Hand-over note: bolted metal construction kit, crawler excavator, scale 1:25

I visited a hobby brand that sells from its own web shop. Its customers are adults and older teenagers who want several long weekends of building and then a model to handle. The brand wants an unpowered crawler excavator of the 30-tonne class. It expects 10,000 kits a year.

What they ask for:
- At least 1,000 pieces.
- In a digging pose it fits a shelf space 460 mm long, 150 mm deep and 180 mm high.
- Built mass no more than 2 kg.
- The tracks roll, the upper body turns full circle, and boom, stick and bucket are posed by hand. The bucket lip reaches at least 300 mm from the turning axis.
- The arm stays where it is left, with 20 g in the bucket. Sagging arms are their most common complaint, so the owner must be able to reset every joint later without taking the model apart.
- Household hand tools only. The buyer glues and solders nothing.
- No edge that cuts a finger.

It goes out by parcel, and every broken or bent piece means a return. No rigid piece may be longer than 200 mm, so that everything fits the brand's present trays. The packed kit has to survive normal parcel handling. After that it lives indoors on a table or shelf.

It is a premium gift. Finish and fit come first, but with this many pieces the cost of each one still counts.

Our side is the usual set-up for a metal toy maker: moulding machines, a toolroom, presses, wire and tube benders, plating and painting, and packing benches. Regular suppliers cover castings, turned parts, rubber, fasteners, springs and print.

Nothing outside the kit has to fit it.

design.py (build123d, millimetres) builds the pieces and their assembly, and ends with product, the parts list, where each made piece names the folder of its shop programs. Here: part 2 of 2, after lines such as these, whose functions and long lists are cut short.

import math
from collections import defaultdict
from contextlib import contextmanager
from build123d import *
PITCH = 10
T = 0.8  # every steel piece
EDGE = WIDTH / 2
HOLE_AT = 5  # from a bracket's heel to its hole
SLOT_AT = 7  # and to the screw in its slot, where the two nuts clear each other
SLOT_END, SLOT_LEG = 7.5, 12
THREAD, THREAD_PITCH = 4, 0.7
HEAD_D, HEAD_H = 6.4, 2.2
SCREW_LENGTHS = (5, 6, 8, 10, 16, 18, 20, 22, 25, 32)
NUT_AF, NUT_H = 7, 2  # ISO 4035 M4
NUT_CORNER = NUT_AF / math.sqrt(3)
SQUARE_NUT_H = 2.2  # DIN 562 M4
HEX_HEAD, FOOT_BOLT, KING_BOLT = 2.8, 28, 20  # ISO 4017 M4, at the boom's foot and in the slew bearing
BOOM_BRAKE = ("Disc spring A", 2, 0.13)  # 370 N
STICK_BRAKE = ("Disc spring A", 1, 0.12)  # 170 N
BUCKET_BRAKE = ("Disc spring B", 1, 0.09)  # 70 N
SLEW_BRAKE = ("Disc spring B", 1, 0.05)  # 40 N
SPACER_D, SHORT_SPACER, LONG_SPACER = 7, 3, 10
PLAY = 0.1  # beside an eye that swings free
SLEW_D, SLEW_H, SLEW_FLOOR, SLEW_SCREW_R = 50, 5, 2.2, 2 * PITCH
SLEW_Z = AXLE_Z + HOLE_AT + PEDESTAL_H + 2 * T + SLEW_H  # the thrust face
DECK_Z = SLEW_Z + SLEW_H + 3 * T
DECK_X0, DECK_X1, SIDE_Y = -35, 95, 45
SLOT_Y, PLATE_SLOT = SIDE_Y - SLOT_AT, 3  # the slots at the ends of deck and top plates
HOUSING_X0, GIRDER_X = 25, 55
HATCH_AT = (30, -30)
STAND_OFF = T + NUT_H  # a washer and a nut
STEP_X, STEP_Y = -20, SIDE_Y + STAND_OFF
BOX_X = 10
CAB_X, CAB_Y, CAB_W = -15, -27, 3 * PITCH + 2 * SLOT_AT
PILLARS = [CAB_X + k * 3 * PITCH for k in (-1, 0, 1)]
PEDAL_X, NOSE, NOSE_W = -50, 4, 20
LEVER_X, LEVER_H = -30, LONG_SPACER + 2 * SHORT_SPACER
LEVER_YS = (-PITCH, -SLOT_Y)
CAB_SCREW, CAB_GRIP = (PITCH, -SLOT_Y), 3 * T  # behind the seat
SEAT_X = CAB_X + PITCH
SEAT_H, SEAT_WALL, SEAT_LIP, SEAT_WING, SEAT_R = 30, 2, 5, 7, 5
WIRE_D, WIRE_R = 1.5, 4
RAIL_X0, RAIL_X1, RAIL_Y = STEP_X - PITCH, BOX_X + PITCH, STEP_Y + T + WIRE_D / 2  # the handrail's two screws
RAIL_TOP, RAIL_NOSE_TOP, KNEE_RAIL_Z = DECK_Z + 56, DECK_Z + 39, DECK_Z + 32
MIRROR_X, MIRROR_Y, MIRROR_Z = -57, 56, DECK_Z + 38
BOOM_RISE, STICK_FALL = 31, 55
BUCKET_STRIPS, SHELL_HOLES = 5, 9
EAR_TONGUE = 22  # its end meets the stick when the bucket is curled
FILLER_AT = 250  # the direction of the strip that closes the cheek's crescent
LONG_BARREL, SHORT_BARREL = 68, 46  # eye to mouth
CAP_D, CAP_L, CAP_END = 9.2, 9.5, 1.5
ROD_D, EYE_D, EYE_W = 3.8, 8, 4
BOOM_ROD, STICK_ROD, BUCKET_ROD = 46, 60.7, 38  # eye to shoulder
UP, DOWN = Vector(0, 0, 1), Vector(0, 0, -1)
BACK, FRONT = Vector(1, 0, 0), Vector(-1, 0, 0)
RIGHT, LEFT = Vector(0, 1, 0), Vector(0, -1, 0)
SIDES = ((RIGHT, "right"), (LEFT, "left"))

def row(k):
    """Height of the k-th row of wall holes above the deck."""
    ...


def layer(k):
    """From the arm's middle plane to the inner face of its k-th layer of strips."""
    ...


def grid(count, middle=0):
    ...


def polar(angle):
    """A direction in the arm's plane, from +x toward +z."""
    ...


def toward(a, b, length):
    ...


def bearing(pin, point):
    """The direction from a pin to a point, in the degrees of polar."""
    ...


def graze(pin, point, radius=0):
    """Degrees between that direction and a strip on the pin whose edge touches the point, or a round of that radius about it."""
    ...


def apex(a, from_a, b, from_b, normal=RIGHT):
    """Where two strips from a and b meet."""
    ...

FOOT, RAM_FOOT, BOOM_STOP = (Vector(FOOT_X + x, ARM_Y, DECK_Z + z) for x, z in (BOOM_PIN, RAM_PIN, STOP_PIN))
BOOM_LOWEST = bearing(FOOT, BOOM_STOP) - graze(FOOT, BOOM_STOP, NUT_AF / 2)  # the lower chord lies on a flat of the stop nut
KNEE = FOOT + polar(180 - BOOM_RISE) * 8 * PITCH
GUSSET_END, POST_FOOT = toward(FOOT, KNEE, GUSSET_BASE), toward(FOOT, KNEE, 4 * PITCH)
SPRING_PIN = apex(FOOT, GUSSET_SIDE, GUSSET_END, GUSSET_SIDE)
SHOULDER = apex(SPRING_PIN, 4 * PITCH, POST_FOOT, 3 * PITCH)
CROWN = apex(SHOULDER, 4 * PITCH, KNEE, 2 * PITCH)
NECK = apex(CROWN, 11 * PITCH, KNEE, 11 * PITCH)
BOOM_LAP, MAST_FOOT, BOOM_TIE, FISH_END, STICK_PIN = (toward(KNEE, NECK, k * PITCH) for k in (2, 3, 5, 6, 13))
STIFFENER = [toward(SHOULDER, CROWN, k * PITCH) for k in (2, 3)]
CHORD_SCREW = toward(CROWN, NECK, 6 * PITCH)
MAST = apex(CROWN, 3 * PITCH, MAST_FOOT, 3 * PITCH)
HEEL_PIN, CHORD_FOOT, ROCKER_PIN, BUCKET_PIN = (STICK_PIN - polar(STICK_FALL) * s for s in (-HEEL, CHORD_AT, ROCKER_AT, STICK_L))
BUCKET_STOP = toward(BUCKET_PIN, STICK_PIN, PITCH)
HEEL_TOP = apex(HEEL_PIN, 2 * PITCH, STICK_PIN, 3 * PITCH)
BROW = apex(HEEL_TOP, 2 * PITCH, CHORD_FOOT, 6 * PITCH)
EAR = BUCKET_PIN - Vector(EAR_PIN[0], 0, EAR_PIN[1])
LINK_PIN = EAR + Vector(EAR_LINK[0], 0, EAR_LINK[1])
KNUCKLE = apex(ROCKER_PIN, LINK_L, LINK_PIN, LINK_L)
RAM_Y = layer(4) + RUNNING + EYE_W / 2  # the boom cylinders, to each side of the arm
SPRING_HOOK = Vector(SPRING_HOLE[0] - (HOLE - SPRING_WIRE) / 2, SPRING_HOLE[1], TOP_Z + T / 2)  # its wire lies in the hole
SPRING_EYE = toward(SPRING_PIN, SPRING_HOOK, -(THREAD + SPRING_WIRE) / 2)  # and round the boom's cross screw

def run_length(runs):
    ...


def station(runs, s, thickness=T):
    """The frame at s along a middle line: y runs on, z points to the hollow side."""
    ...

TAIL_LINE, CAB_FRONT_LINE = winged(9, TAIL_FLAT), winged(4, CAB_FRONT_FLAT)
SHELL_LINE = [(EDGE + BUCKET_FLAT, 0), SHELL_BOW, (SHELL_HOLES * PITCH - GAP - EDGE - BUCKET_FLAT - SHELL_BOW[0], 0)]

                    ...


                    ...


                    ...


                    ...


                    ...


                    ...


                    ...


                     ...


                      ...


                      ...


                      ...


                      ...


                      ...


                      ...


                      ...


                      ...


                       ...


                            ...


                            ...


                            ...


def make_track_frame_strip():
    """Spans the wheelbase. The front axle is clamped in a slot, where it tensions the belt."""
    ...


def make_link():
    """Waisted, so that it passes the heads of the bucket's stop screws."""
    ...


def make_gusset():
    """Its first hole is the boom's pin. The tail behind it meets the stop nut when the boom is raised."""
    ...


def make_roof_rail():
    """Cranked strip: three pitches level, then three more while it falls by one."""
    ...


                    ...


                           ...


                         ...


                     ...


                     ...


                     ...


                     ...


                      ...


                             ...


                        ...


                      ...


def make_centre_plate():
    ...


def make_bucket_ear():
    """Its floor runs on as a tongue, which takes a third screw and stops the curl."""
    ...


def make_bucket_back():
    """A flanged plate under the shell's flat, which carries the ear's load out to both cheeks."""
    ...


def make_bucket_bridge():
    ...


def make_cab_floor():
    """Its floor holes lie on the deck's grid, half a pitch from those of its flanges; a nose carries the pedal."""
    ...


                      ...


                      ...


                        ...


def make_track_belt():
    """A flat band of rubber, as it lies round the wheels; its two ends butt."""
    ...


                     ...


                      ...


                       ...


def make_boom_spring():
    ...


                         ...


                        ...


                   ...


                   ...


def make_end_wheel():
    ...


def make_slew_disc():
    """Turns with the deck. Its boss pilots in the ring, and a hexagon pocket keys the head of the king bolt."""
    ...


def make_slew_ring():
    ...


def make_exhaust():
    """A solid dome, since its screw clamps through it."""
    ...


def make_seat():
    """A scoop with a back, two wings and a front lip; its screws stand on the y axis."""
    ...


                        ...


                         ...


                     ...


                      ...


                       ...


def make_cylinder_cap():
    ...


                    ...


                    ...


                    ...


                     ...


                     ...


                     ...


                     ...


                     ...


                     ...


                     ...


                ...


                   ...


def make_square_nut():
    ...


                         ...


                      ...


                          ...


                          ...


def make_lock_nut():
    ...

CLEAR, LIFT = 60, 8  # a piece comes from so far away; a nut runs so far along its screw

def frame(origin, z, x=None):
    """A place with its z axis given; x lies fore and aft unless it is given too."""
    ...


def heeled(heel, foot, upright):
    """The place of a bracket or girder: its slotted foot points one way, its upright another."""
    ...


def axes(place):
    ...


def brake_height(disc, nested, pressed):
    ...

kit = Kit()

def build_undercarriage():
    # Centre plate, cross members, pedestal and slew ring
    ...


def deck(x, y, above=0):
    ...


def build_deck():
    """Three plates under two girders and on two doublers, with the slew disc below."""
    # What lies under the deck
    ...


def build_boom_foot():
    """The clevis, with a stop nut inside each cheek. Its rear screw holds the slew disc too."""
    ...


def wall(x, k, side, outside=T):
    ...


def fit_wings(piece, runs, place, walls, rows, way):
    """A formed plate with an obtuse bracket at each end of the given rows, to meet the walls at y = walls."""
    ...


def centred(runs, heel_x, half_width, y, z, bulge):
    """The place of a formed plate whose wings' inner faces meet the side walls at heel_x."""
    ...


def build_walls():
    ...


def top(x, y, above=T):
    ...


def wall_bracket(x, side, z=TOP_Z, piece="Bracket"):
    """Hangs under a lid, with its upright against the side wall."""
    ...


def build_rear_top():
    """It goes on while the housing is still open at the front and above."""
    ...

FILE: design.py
def build_front_top():
    """Top plate and bulkhead slide in from the front as one; their nuts lie just inside the gaps beside the bulkhead."""
    first, (hatch_x, hatch_y) = HOUSING_X0 + HOLE_AT, HATCH_AT
    kit.put("Plated girder 4", heeled(deck(HOUSING_X0, PITCH / 2), UP, BACK), UP)
    for y in (0, 2 * PITCH):
        kit.bolt(deck(first, y, -2 * T), UP, 3 * T, corners=RIGHT)
    with kit.group("front top", FRONT):
        kit.put("Front top plate", frame(top(first + PITCH / 2, 0, 0), UP), UP)
        for side in (1, -1):
            wall_bracket(first, side)
            kit.bolt(top(first, side * SLOT_Y), DOWN, 2 * T)
        kit.put("Plated girder 4", heeled(top(HOUSING_X0, PITCH / 2, 0), DOWN, BACK), DOWN)
        kit.bolt(top(first, 2 * PITCH), DOWN, 2 * T, corners=RIGHT)
        kit.put("Bulkhead", frame(Vector(HOUSING_X0, 0, row(1.5)), FRONT), FRONT)
        kit.bolt(Vector(HOUSING_X0 - T, 0, row(3)), BACK, 2 * T, slid=BACK)
        # The hatch stands on a strip beside its foot, where the top plate has no hole.
        foot, rise = top(hatch_x, hatch_y + PITCH), SHORT_SPACER + T
        kit.pack("Washer", foot, UP)
        kit.pack("Short spacer", foot + UP * T, UP)
        kit.put("Plated strip 2", frame(foot + UP * rise, UP, LEFT), UP)
        kit.bolt(foot + UP * (rise + T), DOWN, rise + 2 * T)
        kit.pack("Short spacer", top(hatch_x, hatch_y, 2 * T + rise), UP)
        kit.put("Grey lid", frame(top(hatch_x + PITCH / 2, hatch_y, T + 2 * rise), UP, RIGHT), UP)
        kit.bolt(top(hatch_x, hatch_y, 2 * T + 2 * rise), DOWN, rise + T, slid=FRONT)
    for side in (1, -1):
        kit.blind_bolt(wall(first, 3, side), LEFT * side, FRONT)
        kit.blind_bolt(Vector(HOUSING_X0 - T, side * PITCH, row(0)), BACK, [UP * 1.5 * PITCH, RIGHT * side * 1.5 * PITCH, FRONT * CLEAR])


def stand_off(at):
    kit.pack("Washer", at, RIGHT, DOWN)
    kit.pack("Nut", at + RIGHT * T, RIGHT, DOWN)


def build_side_box():
    lid = DECK_Z + 3 * PITCH
    inner, front = SLOT_Y - PITCH, BOX_X - PITCH
    kit.put("Box wall", frame(wall(BOX_X, 0.5, 1, 0), RIGHT), UP)
    kit.blind_bolt(wall(front, 0, 1), LEFT, UP)
    kit.bolt(wall(BOX_X, 0, 1), LEFT, 2 * T, slid=UP)
    stand_off(wall(RAIL_X1, 2, 1))
    kit.bolt(Vector(RAIL_X1, RAIL_Y + WIRE_D / 2, row(2)), LEFT, WIRE_D + STAND_OFF + T, slid=UP)
    with kit.group("box lid", UP):
        kit.put("Yellow lid", frame(Vector(BOX_X, SLOT_Y - PITCH / 2, lid), UP), UP)
        wall_bracket(front, 1, lid)
        kit.bolt(Vector(front, SLOT_Y, lid + T), DOWN, 2 * T)
        for x in (front, BOX_X):
            kit.put("Bracket", heeled(Vector(x, inner - HOLE_AT, lid), DOWN, RIGHT), DOWN)
        kit.bolt(Vector(BOX_X, inner, lid + T), DOWN, 2 * T)
        kit.put("Plated strip 3", frame(Vector(front, inner - HOLE_AT, lid - SLOT_AT), LEFT, BACK), LEFT)
        for x in (front, BOX_X):
            kit.bolt(Vector(x, inner - HOLE_AT - T, lid - SLOT_AT), RIGHT, 2 * T, slid=DOWN)
    kit.blind_bolt(wall(front, 2, 1), LEFT, [DOWN * 1.5 * LIFT, BACK * PITCH, LEFT * 2.6 * PITCH, UP * CLEAR])


def build_step():
    """The wall stands off the girder on washers and nuts, and carries handrail and mirror; the lid hangs on it."""
    step, rear, front = row(1) + SLOT_AT, STEP_X + PITCH, STEP_X - PITCH
    outer = STEP_Y - HOLE_AT
    inner = outer - PITCH
    for x in (front, rear):
        stand_off(Vector(x, SIDE_Y, row(0)))
    kit.put("Step wall", frame(Vector(STEP_X, STEP_Y, row(0)), RIGHT), RIGHT)
    with kit.group("right mirror", RIGHT):
        kit.put("Mirror arm", Pos(0, RAIL_Y, 0), RIGHT)
        glass = Vector(MIRROR_X - WIRE_D / 2, MIRROR_Y, MIRROR_Z)
        kit.put("Mirror", frame(glass, FRONT, DOWN), FRONT)
        kit.bolt(glass + FRONT * T, BACK, WIRE_D + T)
    for x, clamped in ((front, WIRE_D), (rear, 0)):
        kit.bolt(Vector(x, STEP_Y + T + clamped, row(0)), LEFT, clamped + STAND_OFF + 2 * T, slid=UP)
    handrail = kit.put("Handrail", Pos(0, RAIL_Y, 0), RIGHT)
    kit.bolt(Vector(RAIL_X0, RAIL_Y + WIRE_D / 2, row(1)), LEFT, WIRE_D + T, slid=UP)
    with kit.group("step", UP):
        kit.put("Grey lid", frame(Vector(STEP_X, outer - PITCH / 2, step), UP), UP)
        kit.put("Bracket", heeled(Vector(rear, STEP_Y, step), DOWN, LEFT), DOWN)
        kit.put("Bracket", heeled(Vector(rear + HOLE_AT, inner, step), DOWN, FRONT), DOWN)
        kit.put("Bracket", heeled(Vector(front - SLOT_AT, inner, step), BACK, DOWN), DOWN)
        for x, y in ((rear, outer), (rear, inner), (front, inner)):
            kit.bolt(Vector(x, y, step + T), DOWN, 2 * T)
        kit.put("Step front", frame(Vector(front - SLOT_AT, outer - PITCH / 2, step - PITCH), FRONT), FRONT)
        kit.bolt(Vector(front - SLOT_AT - T, inner, step - HOLE_AT), BACK, 2 * T, slid=DOWN)
        riser = Vector(rear + HOLE_AT, inner, step - SLOT_END)
        kit.put("Plated strip 2", frame(riser, BACK, UP), BACK)
        kit.bolt(riser + BACK * T, FRONT, 2 * T, slid=DOWN)
    kit.blind_bolt(Vector(rear, STEP_Y + T, row(1)), LEFT, [BACK * 1.5 * PITCH, UP * CLEAR])
    kit.joins.append([kit.put("Knee rail", Pos(0, RAIL_Y, KNEE_RAIL_Z), "opened"), handrail, "crimp"])  # its eyes are hooked on and pinched shut with pliers


def cab_side(x, k, side, layers=0):
    return Vector(x, CAB_Y + side * (CAB_W / 2 + layers * T), row(k))


def build_cab():
    """Floor, two sides of pillars and wall, then front, levers, rear, roof rails, visor, mirror and seat."""
    (front, middle, rear), sides, at = PILLARS, ((1, RIGHT), (-1, LEFT)), cab_side
    kit.put("Cab floor", frame(deck(CAB_X, CAB_Y), UP), UP)
    pedal = deck(PEDAL_X, CAB_Y + PITCH / 2, T)
    kit.put("Grey strip 2", frame(pedal, UP, LEFT), UP)
    kit.bolt(pedal + UP * T, DOWN, 2 * T, corners=RIGHT)
    kit.screw(deck(*CAB_SCREW, T), DOWN, CAB_GRIP)
    for side, out in sides:
        for x, piece in ((front, "White strip 6"), (middle, "White strip 7"), (rear, "White strip 7")):
            kit.put(piece, frame(at(x, 0, side), out, UP), out)
        kit.put("Cab wall", frame(at(middle, 1, side, 1), out), out)
        for x in (front, middle, middle + PITCH, rear - PITCH, rear):  # from front to rear, so that each nut has a free side for the spanner
            if x not in PILLARS:
                kit.pack("Washer", at(x, 0, side), out, UP)
            kit.bolt(at(x, 0, side, 2), -out, 3 * T, slid=UP)
        kit.bolt(at(middle, 2, side, 2), -out, 2 * T, reach=UP)
    with kit.group("cab front", FRONT):
        half = CAB_W / 2 - T
        fit_wings("Cab front", CAB_FRONT_LINE, centred(CAB_FRONT_LINE, front - HOLE_AT, half, CAB_Y, row(1), FRONT), (CAB_Y - half, CAB_Y + half), (1, 2), FRONT)
    for side, out in sides:
        for k in (1, 2):
            kit.pack("Washer", at(front, k, side, -1), out, UP)
            kit.bolt(at(front, k, side, 2), -out, 4 * T, slid=UP)
    for y in LEVER_YS:
        foot = deck(LEVER_X, y, T)
        kit.pack("Long spacer", foot, UP)
        for k in (0, 1):
            kit.pack("Short spacer", foot + UP * (LONG_SPACER + k * SHORT_SPACER), UP)
        kit.pack("Washer", foot + UP * LEVER_H, UP)
        kit.screw(foot + UP * (LEVER_H + T), DOWN, LEVER_H + T + CAB_GRIP)
    for side, out in sides:
        for k, layers in ((1, 2), (3, 1), (5, 1)):
            kit.put("Bracket", heeled(at(rear + HOLE_AT, k, side), -out, FRONT), BACK)
            kit.bolt(at(rear, k, side, layers), -out, (layers + 1) * T, reach=UP)
    back = rear + HOLE_AT
    kit.put("Cab rear", frame(Vector(back, CAB_Y, row(1.5)), BACK), BACK)
    kit.put("White strip 4", frame(Vector(back, CAB_Y - 1.5 * PITCH, row(5)), BACK), BACK)
    for k in (1, 3, 5):
        for side, out in sides:
            kit.bolt(at(back + T, k, side) - out * SLOT_AT, FRONT, 2 * T, slid=[-out * PITCH, UP * CLEAR])
    for side, out in sides:
        kit.put("Roof rail", frame(at(rear, 6, side, 1.5) + RIGHT * T / 2, LEFT, FRONT), out)
        kit.bolt(at(front, 5, side, 2), -out, 2 * T, reach=UP)
    slope = Vector(-3, 0, -1).normalized()
    normal = RIGHT.cross(slope)
    with kit.group("visor", UP):
        holes = [at(middle - 2 * PITCH, 6 - 2 / 3, side) for side, _ in sides]
        for hole, (_, out) in zip(holes, sides):
            kit.put("Bracket", heeled(hole + normal * HOLE_AT, -out, -normal), UP)
        kit.put("White strip 4", frame(holes[1] + normal * HOLE_AT + RIGHT * SLOT_AT, normal, RIGHT), normal)
        for hole, (_, out) in zip(holes, sides):
            kit.bolt(hole + normal * (HOLE_AT + T) - out * SLOT_AT, -normal, 2 * T)
    for hole, (_, out) in zip(holes, sides):
        kit.pack("Washer", hole, out, UP)
        kit.bolt(hole + out * 2 * T, -out, 3 * T, slid=[DOWN * PITCH, -out * PITCH, FRONT * CLEAR], corners=slope)
    heel = at(front - HOLE_AT, 4, -1, 1) + LEFT * SHORT_SPACER
    kit.pack("Short spacer", at(front, 4, -1, 1), LEFT)
    kit.put("Mirror bracket", heeled(heel, LEFT, BACK), LEFT)
    kit.bolt(at(front, 4, -1, 2) + LEFT * SHORT_SPACER, RIGHT, SHORT_SPACER + 2 * T, reach=FRONT)
    kit.put("Mirror", frame(heel + LEFT * SLOT_END, FRONT, DOWN), FRONT)
    kit.bolt(heel + LEFT * SLOT_END + FRONT * T, BACK, 2 * T, slid=LEFT)
    pan = Vector(SEAT_X, CAB_Y, row(1) - HOLE_AT + T)
    with kit.group("seat", [BACK * NUT_H, UP * CLEAR]):
        kit.put("Seat bridge", frame(pan + DOWN * T, UP), UP)
        kit.put("Seat", frame(pan, UP), UP)
        for out, _ in SIDES:
            kit.bolt(pan + out * PITCH / 2 + UP * SEAT_WALL, DOWN, SEAT_WALL + T)
    for side, out in sides:
        kit.pack("Washer", at(SEAT_X, 1, side), out, UP)
        kit.bolt(at(SEAT_X, 1, side, 2), -out, 3 * T, slid=UP)


def mount_cab():
    """The cab's screw and its two levers hang through the deck, and take their nuts from below, outside the slew bearing."""
    kit.put("Deck girder 6", heeled(deck(-5, -SIDE_Y, -T), RIGHT, DOWN), DOWN)
    for x, y in [CAB_SCREW] + [(LEVER_X, y) for y in LEVER_YS]:
        kit.pack("Nut", deck(x, y, T - CAB_GRIP), DOWN)


def close_cab():
    """The roof comes last, so that a driver reaches the screws in the floor."""
    _, middle, rear = PILLARS
    roof = row(6) + HOLE_AT
    with kit.group("cab roof", UP):
        for out, _ in SIDES:
            kit.put("Plated girder 4", heeled(Vector((middle + rear) / 2, CAB_Y, roof) + out * CAB_W / 2, -out, DOWN), UP)
        for x in grid(4, (middle + rear) / 2):
            kit.put("White strip 4", frame(Vector(x, CAB_Y - 1.5 * PITCH, roof), UP, RIGHT), UP)
            for out, _ in SIDES:
                kit.bolt(Vector(x, CAB_Y, roof + T) + out * 1.5 * PITCH, DOWN, 2 * T)
    kit.pack("Washer", cab_side(middle + PITCH, 6, -1), LEFT, UP)
    for side in (1, -1):
        kit.bolt(cab_side(middle, 6, side, 2), LEFT * side, 3 * T, slid=BACK)
    for x, side in ((middle + PITCH, -1), (rear, 1), (rear, -1)):
        kit.blind_bolt(cab_side(x, 6, side, 2), LEFT * side, BACK, 3 * T)


def lay(piece, a, b, out, k, body=None):
    """A strip of the arm from a toward b, in layer k of one side."""
    return kit.put(piece, frame(a + out * (layer(k) + T / 2) + LEFT * T / 2, RIGHT, b - a), out, body)


def lap(node, out, first, last):
    """A short screw through the layers first to last of one side."""
    return kit.bolt(node + out * layer(last + 1), -out, (last + 1 - first) * T)


def pair(piece, node, start, way, body=None, corners=None):
    """A washer, spacer or nut on each side of the arm, from start outward."""
    return [kit.pack(piece, node + out * start, out, way, body, corners) for out, _ in SIDES]


def tie(node, first, last, way, corners=None):
    """A long screw with a nut inside each side, which holds the sides apart; gives these two nuts."""
    nuts = pair("Nut", node, layer(first) - NUT_H, way, corners=corners)
    kit.bolt(node + RIGHT * layer(last + 1), LEFT, 2 * layer(last + 1))
    return nuts


def pivot(node, half, way=None, head=RIGHT, reach=None, body=None):
    """A screw whose lock nut leaves the joint free; with a way, a spacer is slid between the sides first."""
    if way:
        kit.pack("Long spacer", node + LEFT * layer(0), RIGHT, way, body)
    kit.bolt(node + head * half, -head, 2 * half, reach, nut="Lock nut", body=body)


def braked_pivot(node, half, way, brake, body=None):
    """A screw through a spacer, with disc springs under its lock nut that press the sides onto two nylon washers."""
    kit.pack("Long spacer", node + LEFT * layer(0), RIGHT, way, body)
    kit.screw(node + RIGHT * half, LEFT, 2 * half + brake_height(*brake), "Lock nut", body)
    kit.pack("Lock nut", kit.brake(node + LEFT * half, LEFT, *brake, body), LEFT, body=body)


def build_cylinder(name, base, end, barrel_piece, mouth, rod_piece, shoulder, way):
    along = (end - base).normalized()
    with kit.group(f"{name} cylinder", way):
        rod_copy = kit.put(rod_piece, frame(end, RIGHT, -along), along, f"{name} rod")
        cap = kit.put("Cylinder cap", frame(base + along * (mouth + CAP_END), -along), -along, f"{name} barrel")
        piston = kit.put("Piston", frame(end - along * shoulder, -along), -along, f"{name} rod")
        barrel_copy = kit.put(barrel_piece, frame(base, RIGHT, along), -along, f"{name} barrel")
    kit.joins += [[piston, rod_copy, "glue"], [cap, barrel_copy, "glue"]]
    CYLINDERS[name] = dict(base=base, end=end, along=along)


def build_bucket():
    """Five strips on a flanged back and a bridge at the lip. Each cheek is a triangle of strips, and a fourth closes its crescent."""
    first = EAR + BACK * 1.5 * PITCH
    shell = frame(first + BACK * EDGE, DOWN, LEFT)
    lip, _, onward, hollow = axes(shell * station(SHELL_LINE, run_length(SHELL_LINE) - EDGE))
    for y in grid(BUCKET_STRIPS):
        kit.put("Shell strip", Pos(0, y, 0) * shell, UP)
    kit.put("Bucket back", frame(first + FRONT * PITCH + DOWN * T, DOWN), [DOWN * LIFT, RIGHT * CLEAR])
    kit.put("Bucket bridge", frame(lip + hollow * T / 2, hollow, onward), [hollow * LIFT, RIGHT * CLEAR])
    for y in sorted(grid(BUCKET_STRIPS), key=abs, reverse=True):  # the nuts beside the flanges first, while a spanner has room
        kit.bolt(lip + RIGHT * y - hollow * T / 2, hollow, 2 * T, reach=onward, corners=onward)
        if y:
            kit.bolt(first + RIGHT * y, DOWN, 2 * T, reach=BACK)
    kit.put("Bucket ear", frame(EAR, UP), UP)
    for k in (2, 1, 0):
        kit.bolt(first + FRONT * k * PITCH + UP * T, DOWN, 3 * T, reach=BACK)
    top_corner, lip_corner = first + DOWN * (T + SLOT_AT), lip + hollow * (T / 2 + SLOT_AT)
    back_corner = apex(top_corner, 3 * PITCH, lip_corner, 3 * PITCH)
    for out, _ in SIDES:
        def face(k):
            return out * (BUCKET_STRIPS * PITCH / 2 + k * T)

        kit.put("Grey strip 4", frame(top_corner + face(0), out, back_corner - top_corner), out)
        kit.bolt(toward(top_corner, back_corner, 2 * PITCH) + face(1), -out, 2 * T, reach=BACK)
        kit.pack("Washer", lip_corner + face(0), out)
        kit.put("Grey strip 5", frame(top_corner + face(1), out, lip_corner - top_corner), out)
        kit.put("Grey strip 3", frame(back_corner + face(1), out, polar(FILLER_AT)), out)
        kit.put("Grey strip 4", frame(lip_corner + face(2), out, back_corner - lip_corner), out)
        kit.bolt(top_corner + face(2), -out, 3 * T, slid=DOWN)
        kit.bolt(lip_corner + face(3), -out, 4 * T, slid=onward, corners=onward)
        kit.bolt(back_corner + face(3), -out, 3 * T, reach=BACK)


def build_stick():
    ahead, down = polar(90 + STICK_FALL), -polar(STICK_FALL)
    for out, name in SIDES:
        with kit.group(f"{name} stick side", out):
            lay("Yellow strip 3", HEEL_PIN, HEEL_TOP, out, -1)
            main = lay("Yellow strip 12", HEEL_PIN, BUCKET_PIN, out, 0)
            lay("Yellow strip 3", HEEL_TOP, BROW, out, 0)
            FRICTION["stick"] = [lay("Yellow strip 4", HEEL_TOP, STICK_PIN, out, 1)]
            lay("Yellow strip 7", BROW, CHORD_FOOT, out, 1)
            lap(HEEL_TOP, out, -1, 1)
            lap(CHORD_FOOT, out, 0, 1)
            STOPS[f"{name} stick"].append(main)
            STOPS[f"{name} bucket"] = [main, lap(BUCKET_STOP, out, 0, 0)]
    build_cylinder("bucket", BROW, KNUCKLE, "Short barrel", SHORT_BARREL, "Bucket rod", BUCKET_ROD, ahead)
    pair("Washer", BROW, layer(-1) - NUT_H, ahead)
    tie(BROW, 0, 1, ahead)
    with kit.group("bucket", down, "bucket"):
        build_bucket()
    FRICTION["bucket"] = [pair("Nylon washer", BUCKET_PIN, layer(1), -ahead)[0], "Bucket ear-1"]
    braked_pivot(BUCKET_PIN, layer(3), -ahead, BUCKET_BRAKE, "bucket")
    for out, _ in SIDES:
        kit.put("Link", frame(KNUCKLE + out * (layer(1) + T / 2) + LEFT * T / 2, RIGHT, LINK_PIN - KNUCKLE), ahead, "link")
    pair("Washer", LINK_PIN, layer(0), ahead, "bucket")
    pivot(LINK_PIN, layer(3), ahead, body="bucket")
    pair("Nylon washer", ROCKER_PIN, layer(1), -ahead)
    for out, _ in SIDES:
        lay("Link", ROCKER_PIN + out * PLAY, KNUCKLE + out * PLAY, out, 2, "rocker")
    pivot(ROCKER_PIN, layer(3) + 2 * PLAY, -ahead)
    pair("Short spacer", KNUCKLE, EYE_W / 2 + PLAY, ahead, "rocker")
    pivot(KNUCKLE, layer(3) + PLAY, body="rocker")


def build_arm():
    for out, name in SIDES:
        with kit.group(f"{name} boom side", out):
            lay("Yellow strip 4", CROWN, MAST, out, -1)
            lay("Yellow strip 2", *STIFFENER, out, -1)
            lay("Yellow strip 9", FOOT, KNEE, out, 0)
            lay("Yellow strip 5", SHOULDER, CROWN, out, 0)
            FRICTION["boom"] = [lay("Gusset", FOOT, KNEE, out, 1)]
            STOPS[f"{name} boom"].append(kit.latest("Gusset"))
            lay("Yellow strip 4", POST_FOOT, SHOULDER, out, 1)
            lay("Yellow strip 3", KNEE, CROWN, out, 1)
            lay("Yellow strip 4", MAST_FOOT, MAST, out, 1)
            lay("Yellow strip 5", SPRING_PIN, SHOULDER, out, 2)
            lay("Yellow strip 6", KNEE, BOOM_TIE, out, 2)
            lay("Yellow strip 12", CROWN, NECK, out, 2)
            with kit.group(f"{name} boom nose", out):
                lay("Yellow strip 12", BOOM_LAP, STICK_PIN, out, 3)
                lay("Yellow strip 2", BOOM_TIE, FISH_END, out, 4)
                lap(FISH_END, out, 3, 4)
            for node in STIFFENER:
                lap(node, out, -1, 0)
            for node, first, last in ((GUSSET_END, 0, 1), (POST_FOOT, 0, 1), (CROWN, -1, 2), (CHORD_SCREW, 2, 2), (MAST_FOOT, 1, 3)):
                lap(node, out, first, last)
    for node, first, last in ((SPRING_PIN, 1, 2), (SHOULDER, 0, 2), (BOOM_TIE, 2, 4)):
        tie(node, first, last, UP)
    # The stick lands on the inner nuts of the last tie, with its heel when it reaches out and with its shank when it folds.
    for (_, name), nut in zip(SIDES, tie(NECK, 2, 3, UP, corners=RIGHT.cross(NECK - KNEE))):
        STOPS[f"{name} stick"] = [nut]
    build_cylinder("stick", MAST, HEEL_PIN, "Long barrel", LONG_BARREL, "Stick rod", STICK_ROD, UP)
    pair("Washer", MAST, layer(0), UP)
    tie(MAST, -1, 1, UP)
    pair("Nut", KNEE, layer(0) - NUT_H, DOWN)
    pair("Washer", KNEE, layer(3), DOWN)
    for out, name in SIDES:
        build_cylinder(f"{name} boom", RAM_FOOT + out * RAM_Y, KNEE + out * RAM_Y, "Short barrel", SHORT_BARREL, "Boom rod", BOOM_ROD, out)
    pivot(KNEE, RAM_Y + EYE_W / 2 + PLAY, head=LEFT)
    with kit.group("stick", FRONT, "stick"):
        build_stick()
    FRICTION["stick"].append(pair("Nylon washer", STICK_PIN, layer(2), FRONT)[1])
    braked_pivot(STICK_PIN, layer(4), DOWN, STICK_BRAKE)
    kit.body = "stick"
    tie(HEEL_PIN, -1, 0, UP)


def build_upper_body():
    build_deck()
    build_walls()
    build_rear_top()
    build_front_top()
    build_boom_foot()
    with kit.group("arm", UP, "boom"):
        build_arm()
    from_the_well = [BACK * 2 * PITCH, UP * CLEAR]
    FRICTION["boom"].append(pair("Nylon washer", FOOT, layer(2), from_the_well)[1])
    # The cab is in a driver's way here, so this pivot is a hexagon bolt that two spanners set from above.
    kit.pack("Long spacer", FOOT + LEFT * layer(0), RIGHT, from_the_well)
    kit.pack("Hexagon bolt", kit.brake(FOOT + LEFT * layer(4), LEFT, *BOOM_BRAKE), LEFT)
    kit.pack("Lock nut", FOOT + RIGHT * layer(4), RIGHT)
    pair("Nut", RAM_FOOT, layer(3) - NUT_H, [FRONT * 2 * PITCH, DOWN * CLEAR])
    pivot(RAM_FOOT, RAM_Y + EYE_W / 2 + PLAY, head=LEFT, reach=FRONT)
    pull = SPRING_HOOK - SPRING_EYE
    kit.put("Boom spring", frame(SPRING_EYE, pull, pull.cross(pull.cross(UP))), UP)  # both hooks open downward
    build_step()
    build_side_box()
    with kit.group("cab", UP):
        build_cab()
    mount_cab()
    close_cab()


def build_model():
    build_undercarriage()
    with kit.group("upper body", UP, "upper body"):
        build_upper_body()
    # The king bolt and its nut turn with the deck, on a nylon washer; a socket sets the nut through the centre plate.
    under = Vector(0, 0, SLEW_Z - SLEW_H - 2 * T)
    kit.pack("Nylon washer", under, DOWN)
    kit.body = "upper body"
    kit.pack("Washer", under + DOWN * T, DOWN)
    kit.pack("Lock nut", kit.brake(under + DOWN * 2 * T, DOWN, *SLEW_BRAKE), DOWN)


AXLES, CYLINDERS, FRICTION, STOPS = {}, {}, {}, {}

if __name__ == "__main__":
    build_model()
    assembly = Compound(children=[
        *kit.copies("Track shoe", make_strip_3()),  # Track shoe
        *kit.copies("Track joiner", make_plate_3x2()),  # Track joiner
        *kit.copies("Track frame plate", make_plate_11x3()),  # Track frame plate
        *kit.copies("Track frame strip", make_track_frame_strip()),  # Track frame strip
        *kit.copies("Centre plate", make_centre_plate()),  # Centre plate
        *kit.copies("Cross member", make_girder_7()),  # Cross member
        *kit.copies("Pedestal channel", make_pedestal_channel()),  # Pedestal channel
        *kit.copies("Slew plate", make_plate_5x5()),  # Slew plate
        *kit.copies("Deck plate 4", make_slotted_plate_4()),  # Deck plate 4
        *kit.copies("Deck plate 5", make_slotted_plate_5()),  # Deck plate 5
        *kit.copies("Deck doubler", make_plate_7x5()),  # Deck doubler
        *kit.copies("Deck girder 12", make_girder_12()),  # Deck girder 12
        *kit.copies("Deck girder 6", make_girder_6()),  # Deck girder 6
        *kit.copies("Deck stiffener", make_girder_4()),  # Deck stiffener
        *kit.copies("Boom foot", make_boom_foot()),  # Boom foot
        *kit.copies("Housing wall", make_plate_7x5()),  # Housing wall
        *kit.copies("Tail wall", make_tail_wall()),  # Tail wall
        *kit.copies("Front top plate", make_slotted_plate_2()),  # Front top plate
        *kit.copies("Rear top plate", make_slotted_plate_5()),  # Rear top plate
        *kit.copies("Bulkhead", make_plate_3x4()),  # Bulkhead
        *kit.copies("Corner girder", make_girder_2()),  # Corner girder
        *kit.copies("Plated girder 4", make_girder_4()),  # Plated girder 4
        *kit.copies("Cover girder", make_girder_4()),  # Cover girder
        *kit.copies("Box wall", make_plate_3x4()),  # Box wall
        *kit.copies("Yellow lid", make_plate_3x2()),  # Yellow lid
        *kit.copies("Grey lid", make_plate_3x2()),  # Grey lid
        *kit.copies("Step wall", make_plate_3x3()),  # Step wall
        *kit.copies("Step front", make_plate_2x2()),  # Step front
        *kit.copies("Cab floor", make_cab_floor()),  # Cab floor
        *kit.copies("Cab wall", make_plate_7x3()),  # Cab wall
        *kit.copies("Cab rear", make_plate_4x4()),  # Cab rear
        *kit.copies("Cab front", make_cab_front()),  # Cab front
        *kit.copies("Roof rail", make_roof_rail()),  # Roof rail
        *kit.copies("Seat bridge", make_seat_bridge()),  # Seat bridge
        *kit.copies("Mirror", make_strip_2()),  # Mirror
        *kit.copies("Mirror bracket", make_bracket()),  # Mirror bracket
        *kit.copies("Gusset", make_gusset()),  # Gusset
        *kit.copies("Link", make_link()),  # Link
        *kit.copies("Shell strip", make_shell_strip()),  # Shell strip
        *kit.copies("Bucket back", make_bucket_back()),  # Bucket back
        *kit.copies("Bucket bridge", make_bucket_bridge()),  # Bucket bridge
        *kit.copies("Bucket ear", make_bucket_ear()),  # Bucket ear
        *kit.copies("Bracket", make_bracket()),  # Bracket
        *kit.copies("Obtuse bracket", make_obtuse_bracket()),  # Obtuse bracket
        *kit.copies("Long bracket", make_long_bracket()),  # Long bracket
        *kit.copies("Yellow strip 2", make_strip_2()),  # Yellow strip 2
        *kit.copies("Yellow strip 3", make_strip_3()),  # Yellow strip 3
        *kit.copies("Yellow strip 4", make_strip_4()),  # Yellow strip 4
        *kit.copies("Yellow strip 5", make_strip_5()),  # Yellow strip 5
        *kit.copies("Yellow strip 6", make_strip_6()),  # Yellow strip 6
        *kit.copies("Yellow strip 7", make_strip_7()),  # Yellow strip 7
        *kit.copies("Yellow strip 9", make_strip_9()),  # Yellow strip 9
        *kit.copies("Yellow strip 12", make_strip_12()),  # Yellow strip 12
        *kit.copies("Grey strip 2", make_strip_2()),  # Grey strip 2
        *kit.copies("Grey strip 3", make_strip_3()),  # Grey strip 3
        *kit.copies("Grey strip 4", make_strip_4()),  # Grey strip 4
        *kit.copies("Grey strip 5", make_strip_5()),  # Grey strip 5
        *kit.copies("White strip 4", make_strip_4()),  # White strip 4
        *kit.copies("White strip 6", make_strip_6()),  # White strip 6
        *kit.copies("White strip 7", make_strip_7()),  # White strip 7
        *kit.copies("Plated strip 2", make_strip_2()),  # Plated strip 2
        *kit.copies("Plated strip 3", make_strip_3()),  # Plated strip 3
        *kit.copies("Plated strip 5", make_strip_5()),  # Plated strip 5
        *kit.copies("Track belt", make_track_belt()),  # Track belt
        *kit.copies("End wheel", make_end_wheel()),  # End wheel
        *kit.copies("Roller", make_roller()),  # Roller
        *kit.copies("Long spacer", make_long_spacer()),  # Long spacer
        *kit.copies("Short spacer", make_short_spacer()),  # Short spacer
        *kit.copies("Slew ring", make_slew_ring()),  # Slew ring
        *kit.copies("Slew disc", make_slew_disc()),  # Slew disc
        *kit.copies("Exhaust", make_exhaust()),  # Exhaust
        *kit.copies("Seat", make_seat()),  # Seat
        *kit.copies("Long barrel", make_long_barrel()),  # Long barrel
        *kit.copies("Short barrel", make_short_barrel()),  # Short barrel
        *kit.copies("Cylinder cap", make_cylinder_cap()),  # Cylinder cap
        *kit.copies("Boom rod", make_boom_rod()),  # Boom rod
        *kit.copies("Stick rod", make_stick_rod()),  # Stick rod
        *kit.copies("Bucket rod", make_bucket_rod()),  # Bucket rod
        *kit.copies("Piston", make_piston()),  # Piston
        *kit.copies("Handrail", make_handrail()),  # Handrail
        *kit.copies("Knee rail", make_knee_rail()),  # Knee rail
        *kit.copies("Mirror arm", make_mirror_arm()),  # Mirror arm
        *kit.copies("Boom spring", make_boom_spring()),  # Boom spring
        *kit.copies("Hexagon bolt", make_hexagon_bolt()),  # Hexagon bolt
        *kit.copies("King bolt", make_king_bolt()),  # King bolt
        *kit.copies("Nut", make_nut()),  # Nut
        *kit.copies("Square nut", make_square_nut()),  # Square nut
        *kit.copies("Lock nut", make_lock_nut()),  # Lock nut
        *kit.copies("Washer", make_washer()),  # Washer
        *kit.copies("Nylon washer", make_washer()),  # Nylon washer
        *kit.copies("Disc spring A", make_disc_spring_a()),  # Disc spring A
        *kit.copies("Disc spring B", make_disc_spring_b()),  # Disc spring B
        *kit.copies("Screw M4x5", make_screw_5()),  # Screw M4x5
        *kit.copies("Screw M4x6", make_screw_6()),  # Screw M4x6
        *kit.copies("Screw M4x8", make_screw_8()),  # Screw M4x8
        *kit.copies("Screw M4x10", make_screw_10()),  # Screw M4x10
        *kit.copies("Screw M4x16", make_screw_16()),  # Screw M4x16
        *kit.copies("Screw M4x18", make_screw_18()),  # Screw M4x18
        *kit.copies("Screw M4x20", make_screw_20()),  # Screw M4x20
        *kit.copies("Screw M4x22", make_screw_22()),  # Screw M4x22
        *kit.copies("Screw M4x25", make_screw_25()),  # Screw M4x25
        *kit.copies("Screw M4x32", make_screw_32()),  # Screw M4x32
    ])

    YELLOW, LEMON, GREY, WHITE, BLACK, ZINC = "#f7b500 paint", "#ffdc00 paint", "#46474d paint", "#f0f0f4 paint", "#161518 paint", "zinc steel"
    # A shape that comes both plated and coloured is plated, and the coloured copies are painted after; its process stops at the zinc
    stamped = {
        "Track shoe": ("strip_3", BLACK),
        "Track joiner": ("plate_3x2", BLACK),
        "Track frame plate": ("plate_11x3", GREY),
        "Track frame strip": ("track_frame_strip", GREY),
        "Centre plate": ("centre_plate", GREY),
        "Cross member": ("girder_7", GREY),
        "Pedestal channel": ("pedestal_channel", GREY),
        "Slew plate": ("plate_5x5", GREY),
        "Deck plate 4": ("slotted_plate_4", ZINC),
        "Deck plate 5": ("slotted_plate_5", ZINC),
        "Deck doubler": ("plate_7x5", YELLOW),
        "Deck girder 12": ("girder_12", YELLOW),
        "Deck girder 6": ("girder_6", YELLOW),
        "Deck stiffener": ("girder_4", ZINC),
        "Boom foot": ("boom_foot", YELLOW),
        "Housing wall": ("plate_7x5", YELLOW),
        "Tail wall": ("tail_wall", YELLOW),
        "Front top plate": ("slotted_plate_2", YELLOW),
        "Rear top plate": ("slotted_plate_5", YELLOW),
        "Bulkhead": ("plate_3x4", ZINC),
        "Corner girder": ("girder_2", ZINC),
        "Plated girder 4": ("girder_4", ZINC),
        "Cover girder": ("girder_4", GREY),
        "Box wall": ("plate_3x4", YELLOW),
        "Yellow lid": ("plate_3x2", LEMON),
        "Grey lid": ("plate_3x2", GREY),
        "Step wall": ("plate_3x3", YELLOW),
        "Step front": ("plate_2x2", GREY),
        "Cab floor": ("cab_floor", ZINC),
        "Cab wall": ("plate_7x3", WHITE),
        "Cab rear": ("plate_4x4", WHITE),
        "Cab front": ("cab_front", WHITE),
        "Roof rail": ("roof_rail", WHITE),
        "Seat bridge": ("seat_bridge", ZINC),
        "Mirror": ("strip_2", BLACK),
        "Mirror bracket": ("bracket", BLACK),
        "Gusset": ("gusset", YELLOW),
        "Link": ("link", YELLOW),
        "Shell strip": ("shell_strip", GREY),
        "Bucket back": ("bucket_back", ZINC),
        "Bucket bridge": ("bucket_bridge", ZINC),
        "Bucket ear": ("bucket_ear", GREY),
        "Bracket": ("bracket", ZINC),
        "Obtuse bracket": ("obtuse_bracket", ZINC),
        "Long bracket": ("long_bracket", ZINC),
        **{f"{colour} strip {holes}": (f"strip_{holes}", finish)
           for colour, finish, lengths in (("Yellow", YELLOW, (2, 3, 4, 5, 6, 7, 9, 12)), ("Grey", GREY, (2, 3, 4, 5)), ("White", WHITE, (4, 6, 7)), ("Plated", ZINC, (2, 3, 5)))
           for holes in lengths},
    }
    others = {
        "Track belt": ("rubber", "black rubber"),
        **dict.fromkeys(("End wheel", "Roller", "Slew disc"), ("acetal (POM)", "#2b2b2e plastic")),
        **dict.fromkeys(("Long spacer", "Short spacer"), ("PA6-GF30", "#c9c9cd plastic")),  # the screws clamp through them
        "Seat": ("ABS", "#c9c9cd plastic"),
        **dict.fromkeys(("Slew ring", "Exhaust"), ("ABS", "#121216 plastic")),
        **dict.fromkeys(("Long barrel", "Short barrel", "Cylinder cap"), ("ABS", "#ffbe0a plastic")),
        **dict.fromkeys(("Boom rod", "Stick rod", "Bucket rod", "Piston"), ("ABS", "#f2efe6 plastic")),
        **dict.fromkeys(("Handrail", "Knee rail", "Mirror arm"), ("mild steel S235", BLACK)),
        "Boom spring": ("spring steel", ZINC),
    }
    thread = {"d": THREAD, "pitch": THREAD_PITCH, "from": [0, 0, 0]}
    screws = {f"Screw M4x{n}": {"bought": f"small pan head screw M4x{n}, cross recess H2 (ISO 4757)", "material": "cold-heading steel C10C", "finish": ZINC,
                                "threads": [{"male": True, **thread, "to": [0, 0, -n]}]}
              for n in SCREW_LENGTHS}
    disc = {"material": "spring steel 51CrV4", "finish": "phosphated, dark grey", "flexible": True}

    # Steel meets steel at both ends of every joint, while the cylinders still have stroke left.
    under_tail = BOOM_STOP - polar(BOOM_LOWEST) * NUT_CORNER
    boom_range = [180 - BOOM_RISE - BOOM_LOWEST, 360 - BOOM_RISE - bearing(FOOT, under_tail) - graze(FOOT, under_tail)]
    neck_corner = NECK + RIGHT.cross(NECK - KNEE).normalized() * NUT_CORNER
    at_neck = (neck_corner - STICK_PIN).get_angle(NECK - STICK_PIN) + graze(STICK_PIN, neck_corner)
    heel_to_neck = (HEEL_PIN - STICK_PIN).get_angle(NECK - STICK_PIN)
    stick_range = [heel_to_neck - 180 + at_neck, heel_to_neck - at_neck]
    tongue = EAR + Vector(EAR_TONGUE, 0, T)
    bucket_range = [bearing(BUCKET_PIN, tongue) + graze(BUCKET_PIN, tongue) - 360 - STICK_FALL,
                    bearing(BUCKET_PIN, LINK_PIN) - graze(BUCKET_PIN, BUCKET_STOP, HEAD_D / 2) - STICK_FALL]
    boom_range, stick_range, bucket_range = ([round(end, 2) for end in ends] for ends in (boom_range, stick_range, bucket_range))

    def hinge(name, on, moves, at, axis=RIGHT, **more):
        return {"name": name, "type": "hinge", "on": on, "moves": moves, "at": at, "axis": axis, **more}

    # Disc springs keep each brake pressed while nylon and paint settle. With a friction of 0.25 on two nylon washers, and 20 g in the bucket:
    #   boom    370 N hold 0.64 N m against the 0.37 that the spring leaves
    #   bucket   70 N hold 0.12 N m against 0.04
    #   slew     40 N and the weight keep the rims together up to 1.2 N m
    # The other pivots are left free.
    joints = [
        hinge("slew", "undercarriage", "upper body", [0, 0, SLEW_Z], UP, holds_by=["Slew disc-1", "Slew ring-1"]),
        hinge("boom", "upper body", "boom", FOOT, range=boom_range, holds_by=FRICTION["boom"]),
        hinge("stick", "boom", "stick", STICK_PIN, range=stick_range, holds_by=FRICTION["stick"]),
        hinge("bucket", "stick", "bucket", BUCKET_PIN, range=bucket_range, holds_by=FRICTION["bucket"]),
        hinge("rocker", "stick", "rocker", ROCKER_PIN),
        hinge("link", "rocker", "link", KNUCKLE),
        *[hinge(name, "undercarriage", name, at) for name, at in AXLES.items()],
    ]
    loops = [{"between": ["link", "bucket"], "at": LINK_PIN, "axis": RIGHT}]
    for name, on, works in (("left boom", "upper body", "boom"), ("right boom", "upper body", "boom"), ("stick", "boom", "stick"), ("bucket", "stick", "rocker")):
        ram = CYLINDERS[name]
        joints += [hinge(f"{name} barrel", on, f"{name} barrel", ram["base"]),
                   {"name": f"{name} rod", "type": "slide", "on": f"{name} barrel", "moves": f"{name} rod", "at": ram["end"], "axis": ram["along"]}]
        loops.append({"between": [f"{name} rod", works], "at": ram["end"], "axis": RIGHT})
    stops = []
    for _, side in SIDES:
        stops += [{"joint": joint, "at": at, "between": STOPS[f"{side} {joint}"]} for joint, ends in (("boom", boom_range), ("stick", stick_range)) for at in ends]
        stops += [{"joint": "bucket", "at": at, "between": ["Bucket ear-1", copy]} for at, copy in zip(bucket_range, STOPS[f"{side} bucket"])]

    product = {
        "name": "Crawler excavator 1:25, metal construction kit",
        "yearly": 10000,
        "pieces": {
            **{name: {"folder": folder, "material": "steel DC01", "finish": finish} for name, (folder, finish) in stamped.items()},
            **{name: {"folder": name.lower().replace(" ", "_"), "material": material, "finish": finish} for name, (material, finish) in others.items()},
            **screws,
            "Hexagon bolt": {"bought": f"ISO4017 M4x{FOOT_BOLT}"},
            "King bolt": {"bought": f"ISO4017 M4x{KING_BOLT}"},
            "Nut": {"bought": "ISO4035 M4"},
            "Square nut": {"bought": "square nut DIN 562 M4", "material": "cold-heading steel C10C", "finish": ZINC, "threads": [{"male": False, **thread, "to": [0, 0, SQUARE_NUT_H]}]},
            "Lock nut": {"bought": "ISO10511 M4"},
            "Washer": {"bought": "ISO7089 M4"},
            "Nylon washer": {"bought": "NYLON M4"},
            "Disc spring A": {"bought": "disc spring DIN 2093 A, 8 x 4.2 x 0.4, 210 N", "grams": 0.11, **disc},
            "Disc spring B": {"bought": "disc spring DIN 2093 B, 8 x 4.2 x 0.3, 118 N", "grams": 0.09, **disc},
        },
        "bodies": kit.bodies,
        "joins": kit.joins,  # the maker cements caps and pistons, and the cylinders come finished
        "joints": joints,
        "loops": loops,
        "stops": stops,
        "couples": [{"follows": f"{name} front wheel", "drive": f"{name} rear wheel", "between": kit.bodies[f"{name} front wheel"] + kit.bodies[f"{name} rear wheel"], "belt": f"Track belt-{k}"}
                    for k, name in enumerate(("right", "left"), 1)],
        "rolls": {"along": FRONT, "wheels": [[name, *kit.bodies[name]] for name in ("right rear wheel", "left rear wheel")]},
        "springs": [{"copy": "Boom spring-1", "from": ["boom", SPRING_EYE], "to": ["upper body", SPRING_HOOK]}],
        # A nut, washer or spacer that is listed before its screw is held in place by hand or spanner as the screw goes in
        "order": kit.steps,
        "drives": [],  # posed by hand and held by friction: the kit has no motor, supply, board or cable
        "tools": [{"on": "Shell strip-3", "at": EAR + Vector(-20, 0, -25), "payload_kg": 0.02}],
        "digs": [copy for body in ("bucket", "link", "rocker", "bucket rod", "stick") for copy in kit.bodies[body]],
        "show": [
            {"move": {"roll": 120}, "seconds": 1.2},
            {"move": {"boom": -6, "stick": 22, "bucket": 15}, "seconds": 0.8},
            {"move": {"boom": 8, "stick": -25, "bucket": -25}, "seconds": 1.2},
            {"move": {"boom": 4, "stick": -40, "bucket": -100}, "seconds": 0.8},
            {"move": {"boom": 38, "slew": 100}, "seconds": 1.5},
            {"move": {"boom": 30, "stick": 15, "bucket": 15}, "seconds": 1},
            {"move": {"boom": 0, "stick": 0, "bucket": 0, "slew": 0}, "seconds": 1.4},
        ],
        "carries": [{"on": ["Shell strip-3"], "newtons": 0.2}],
        "spec": {"grams": 1500},
    }
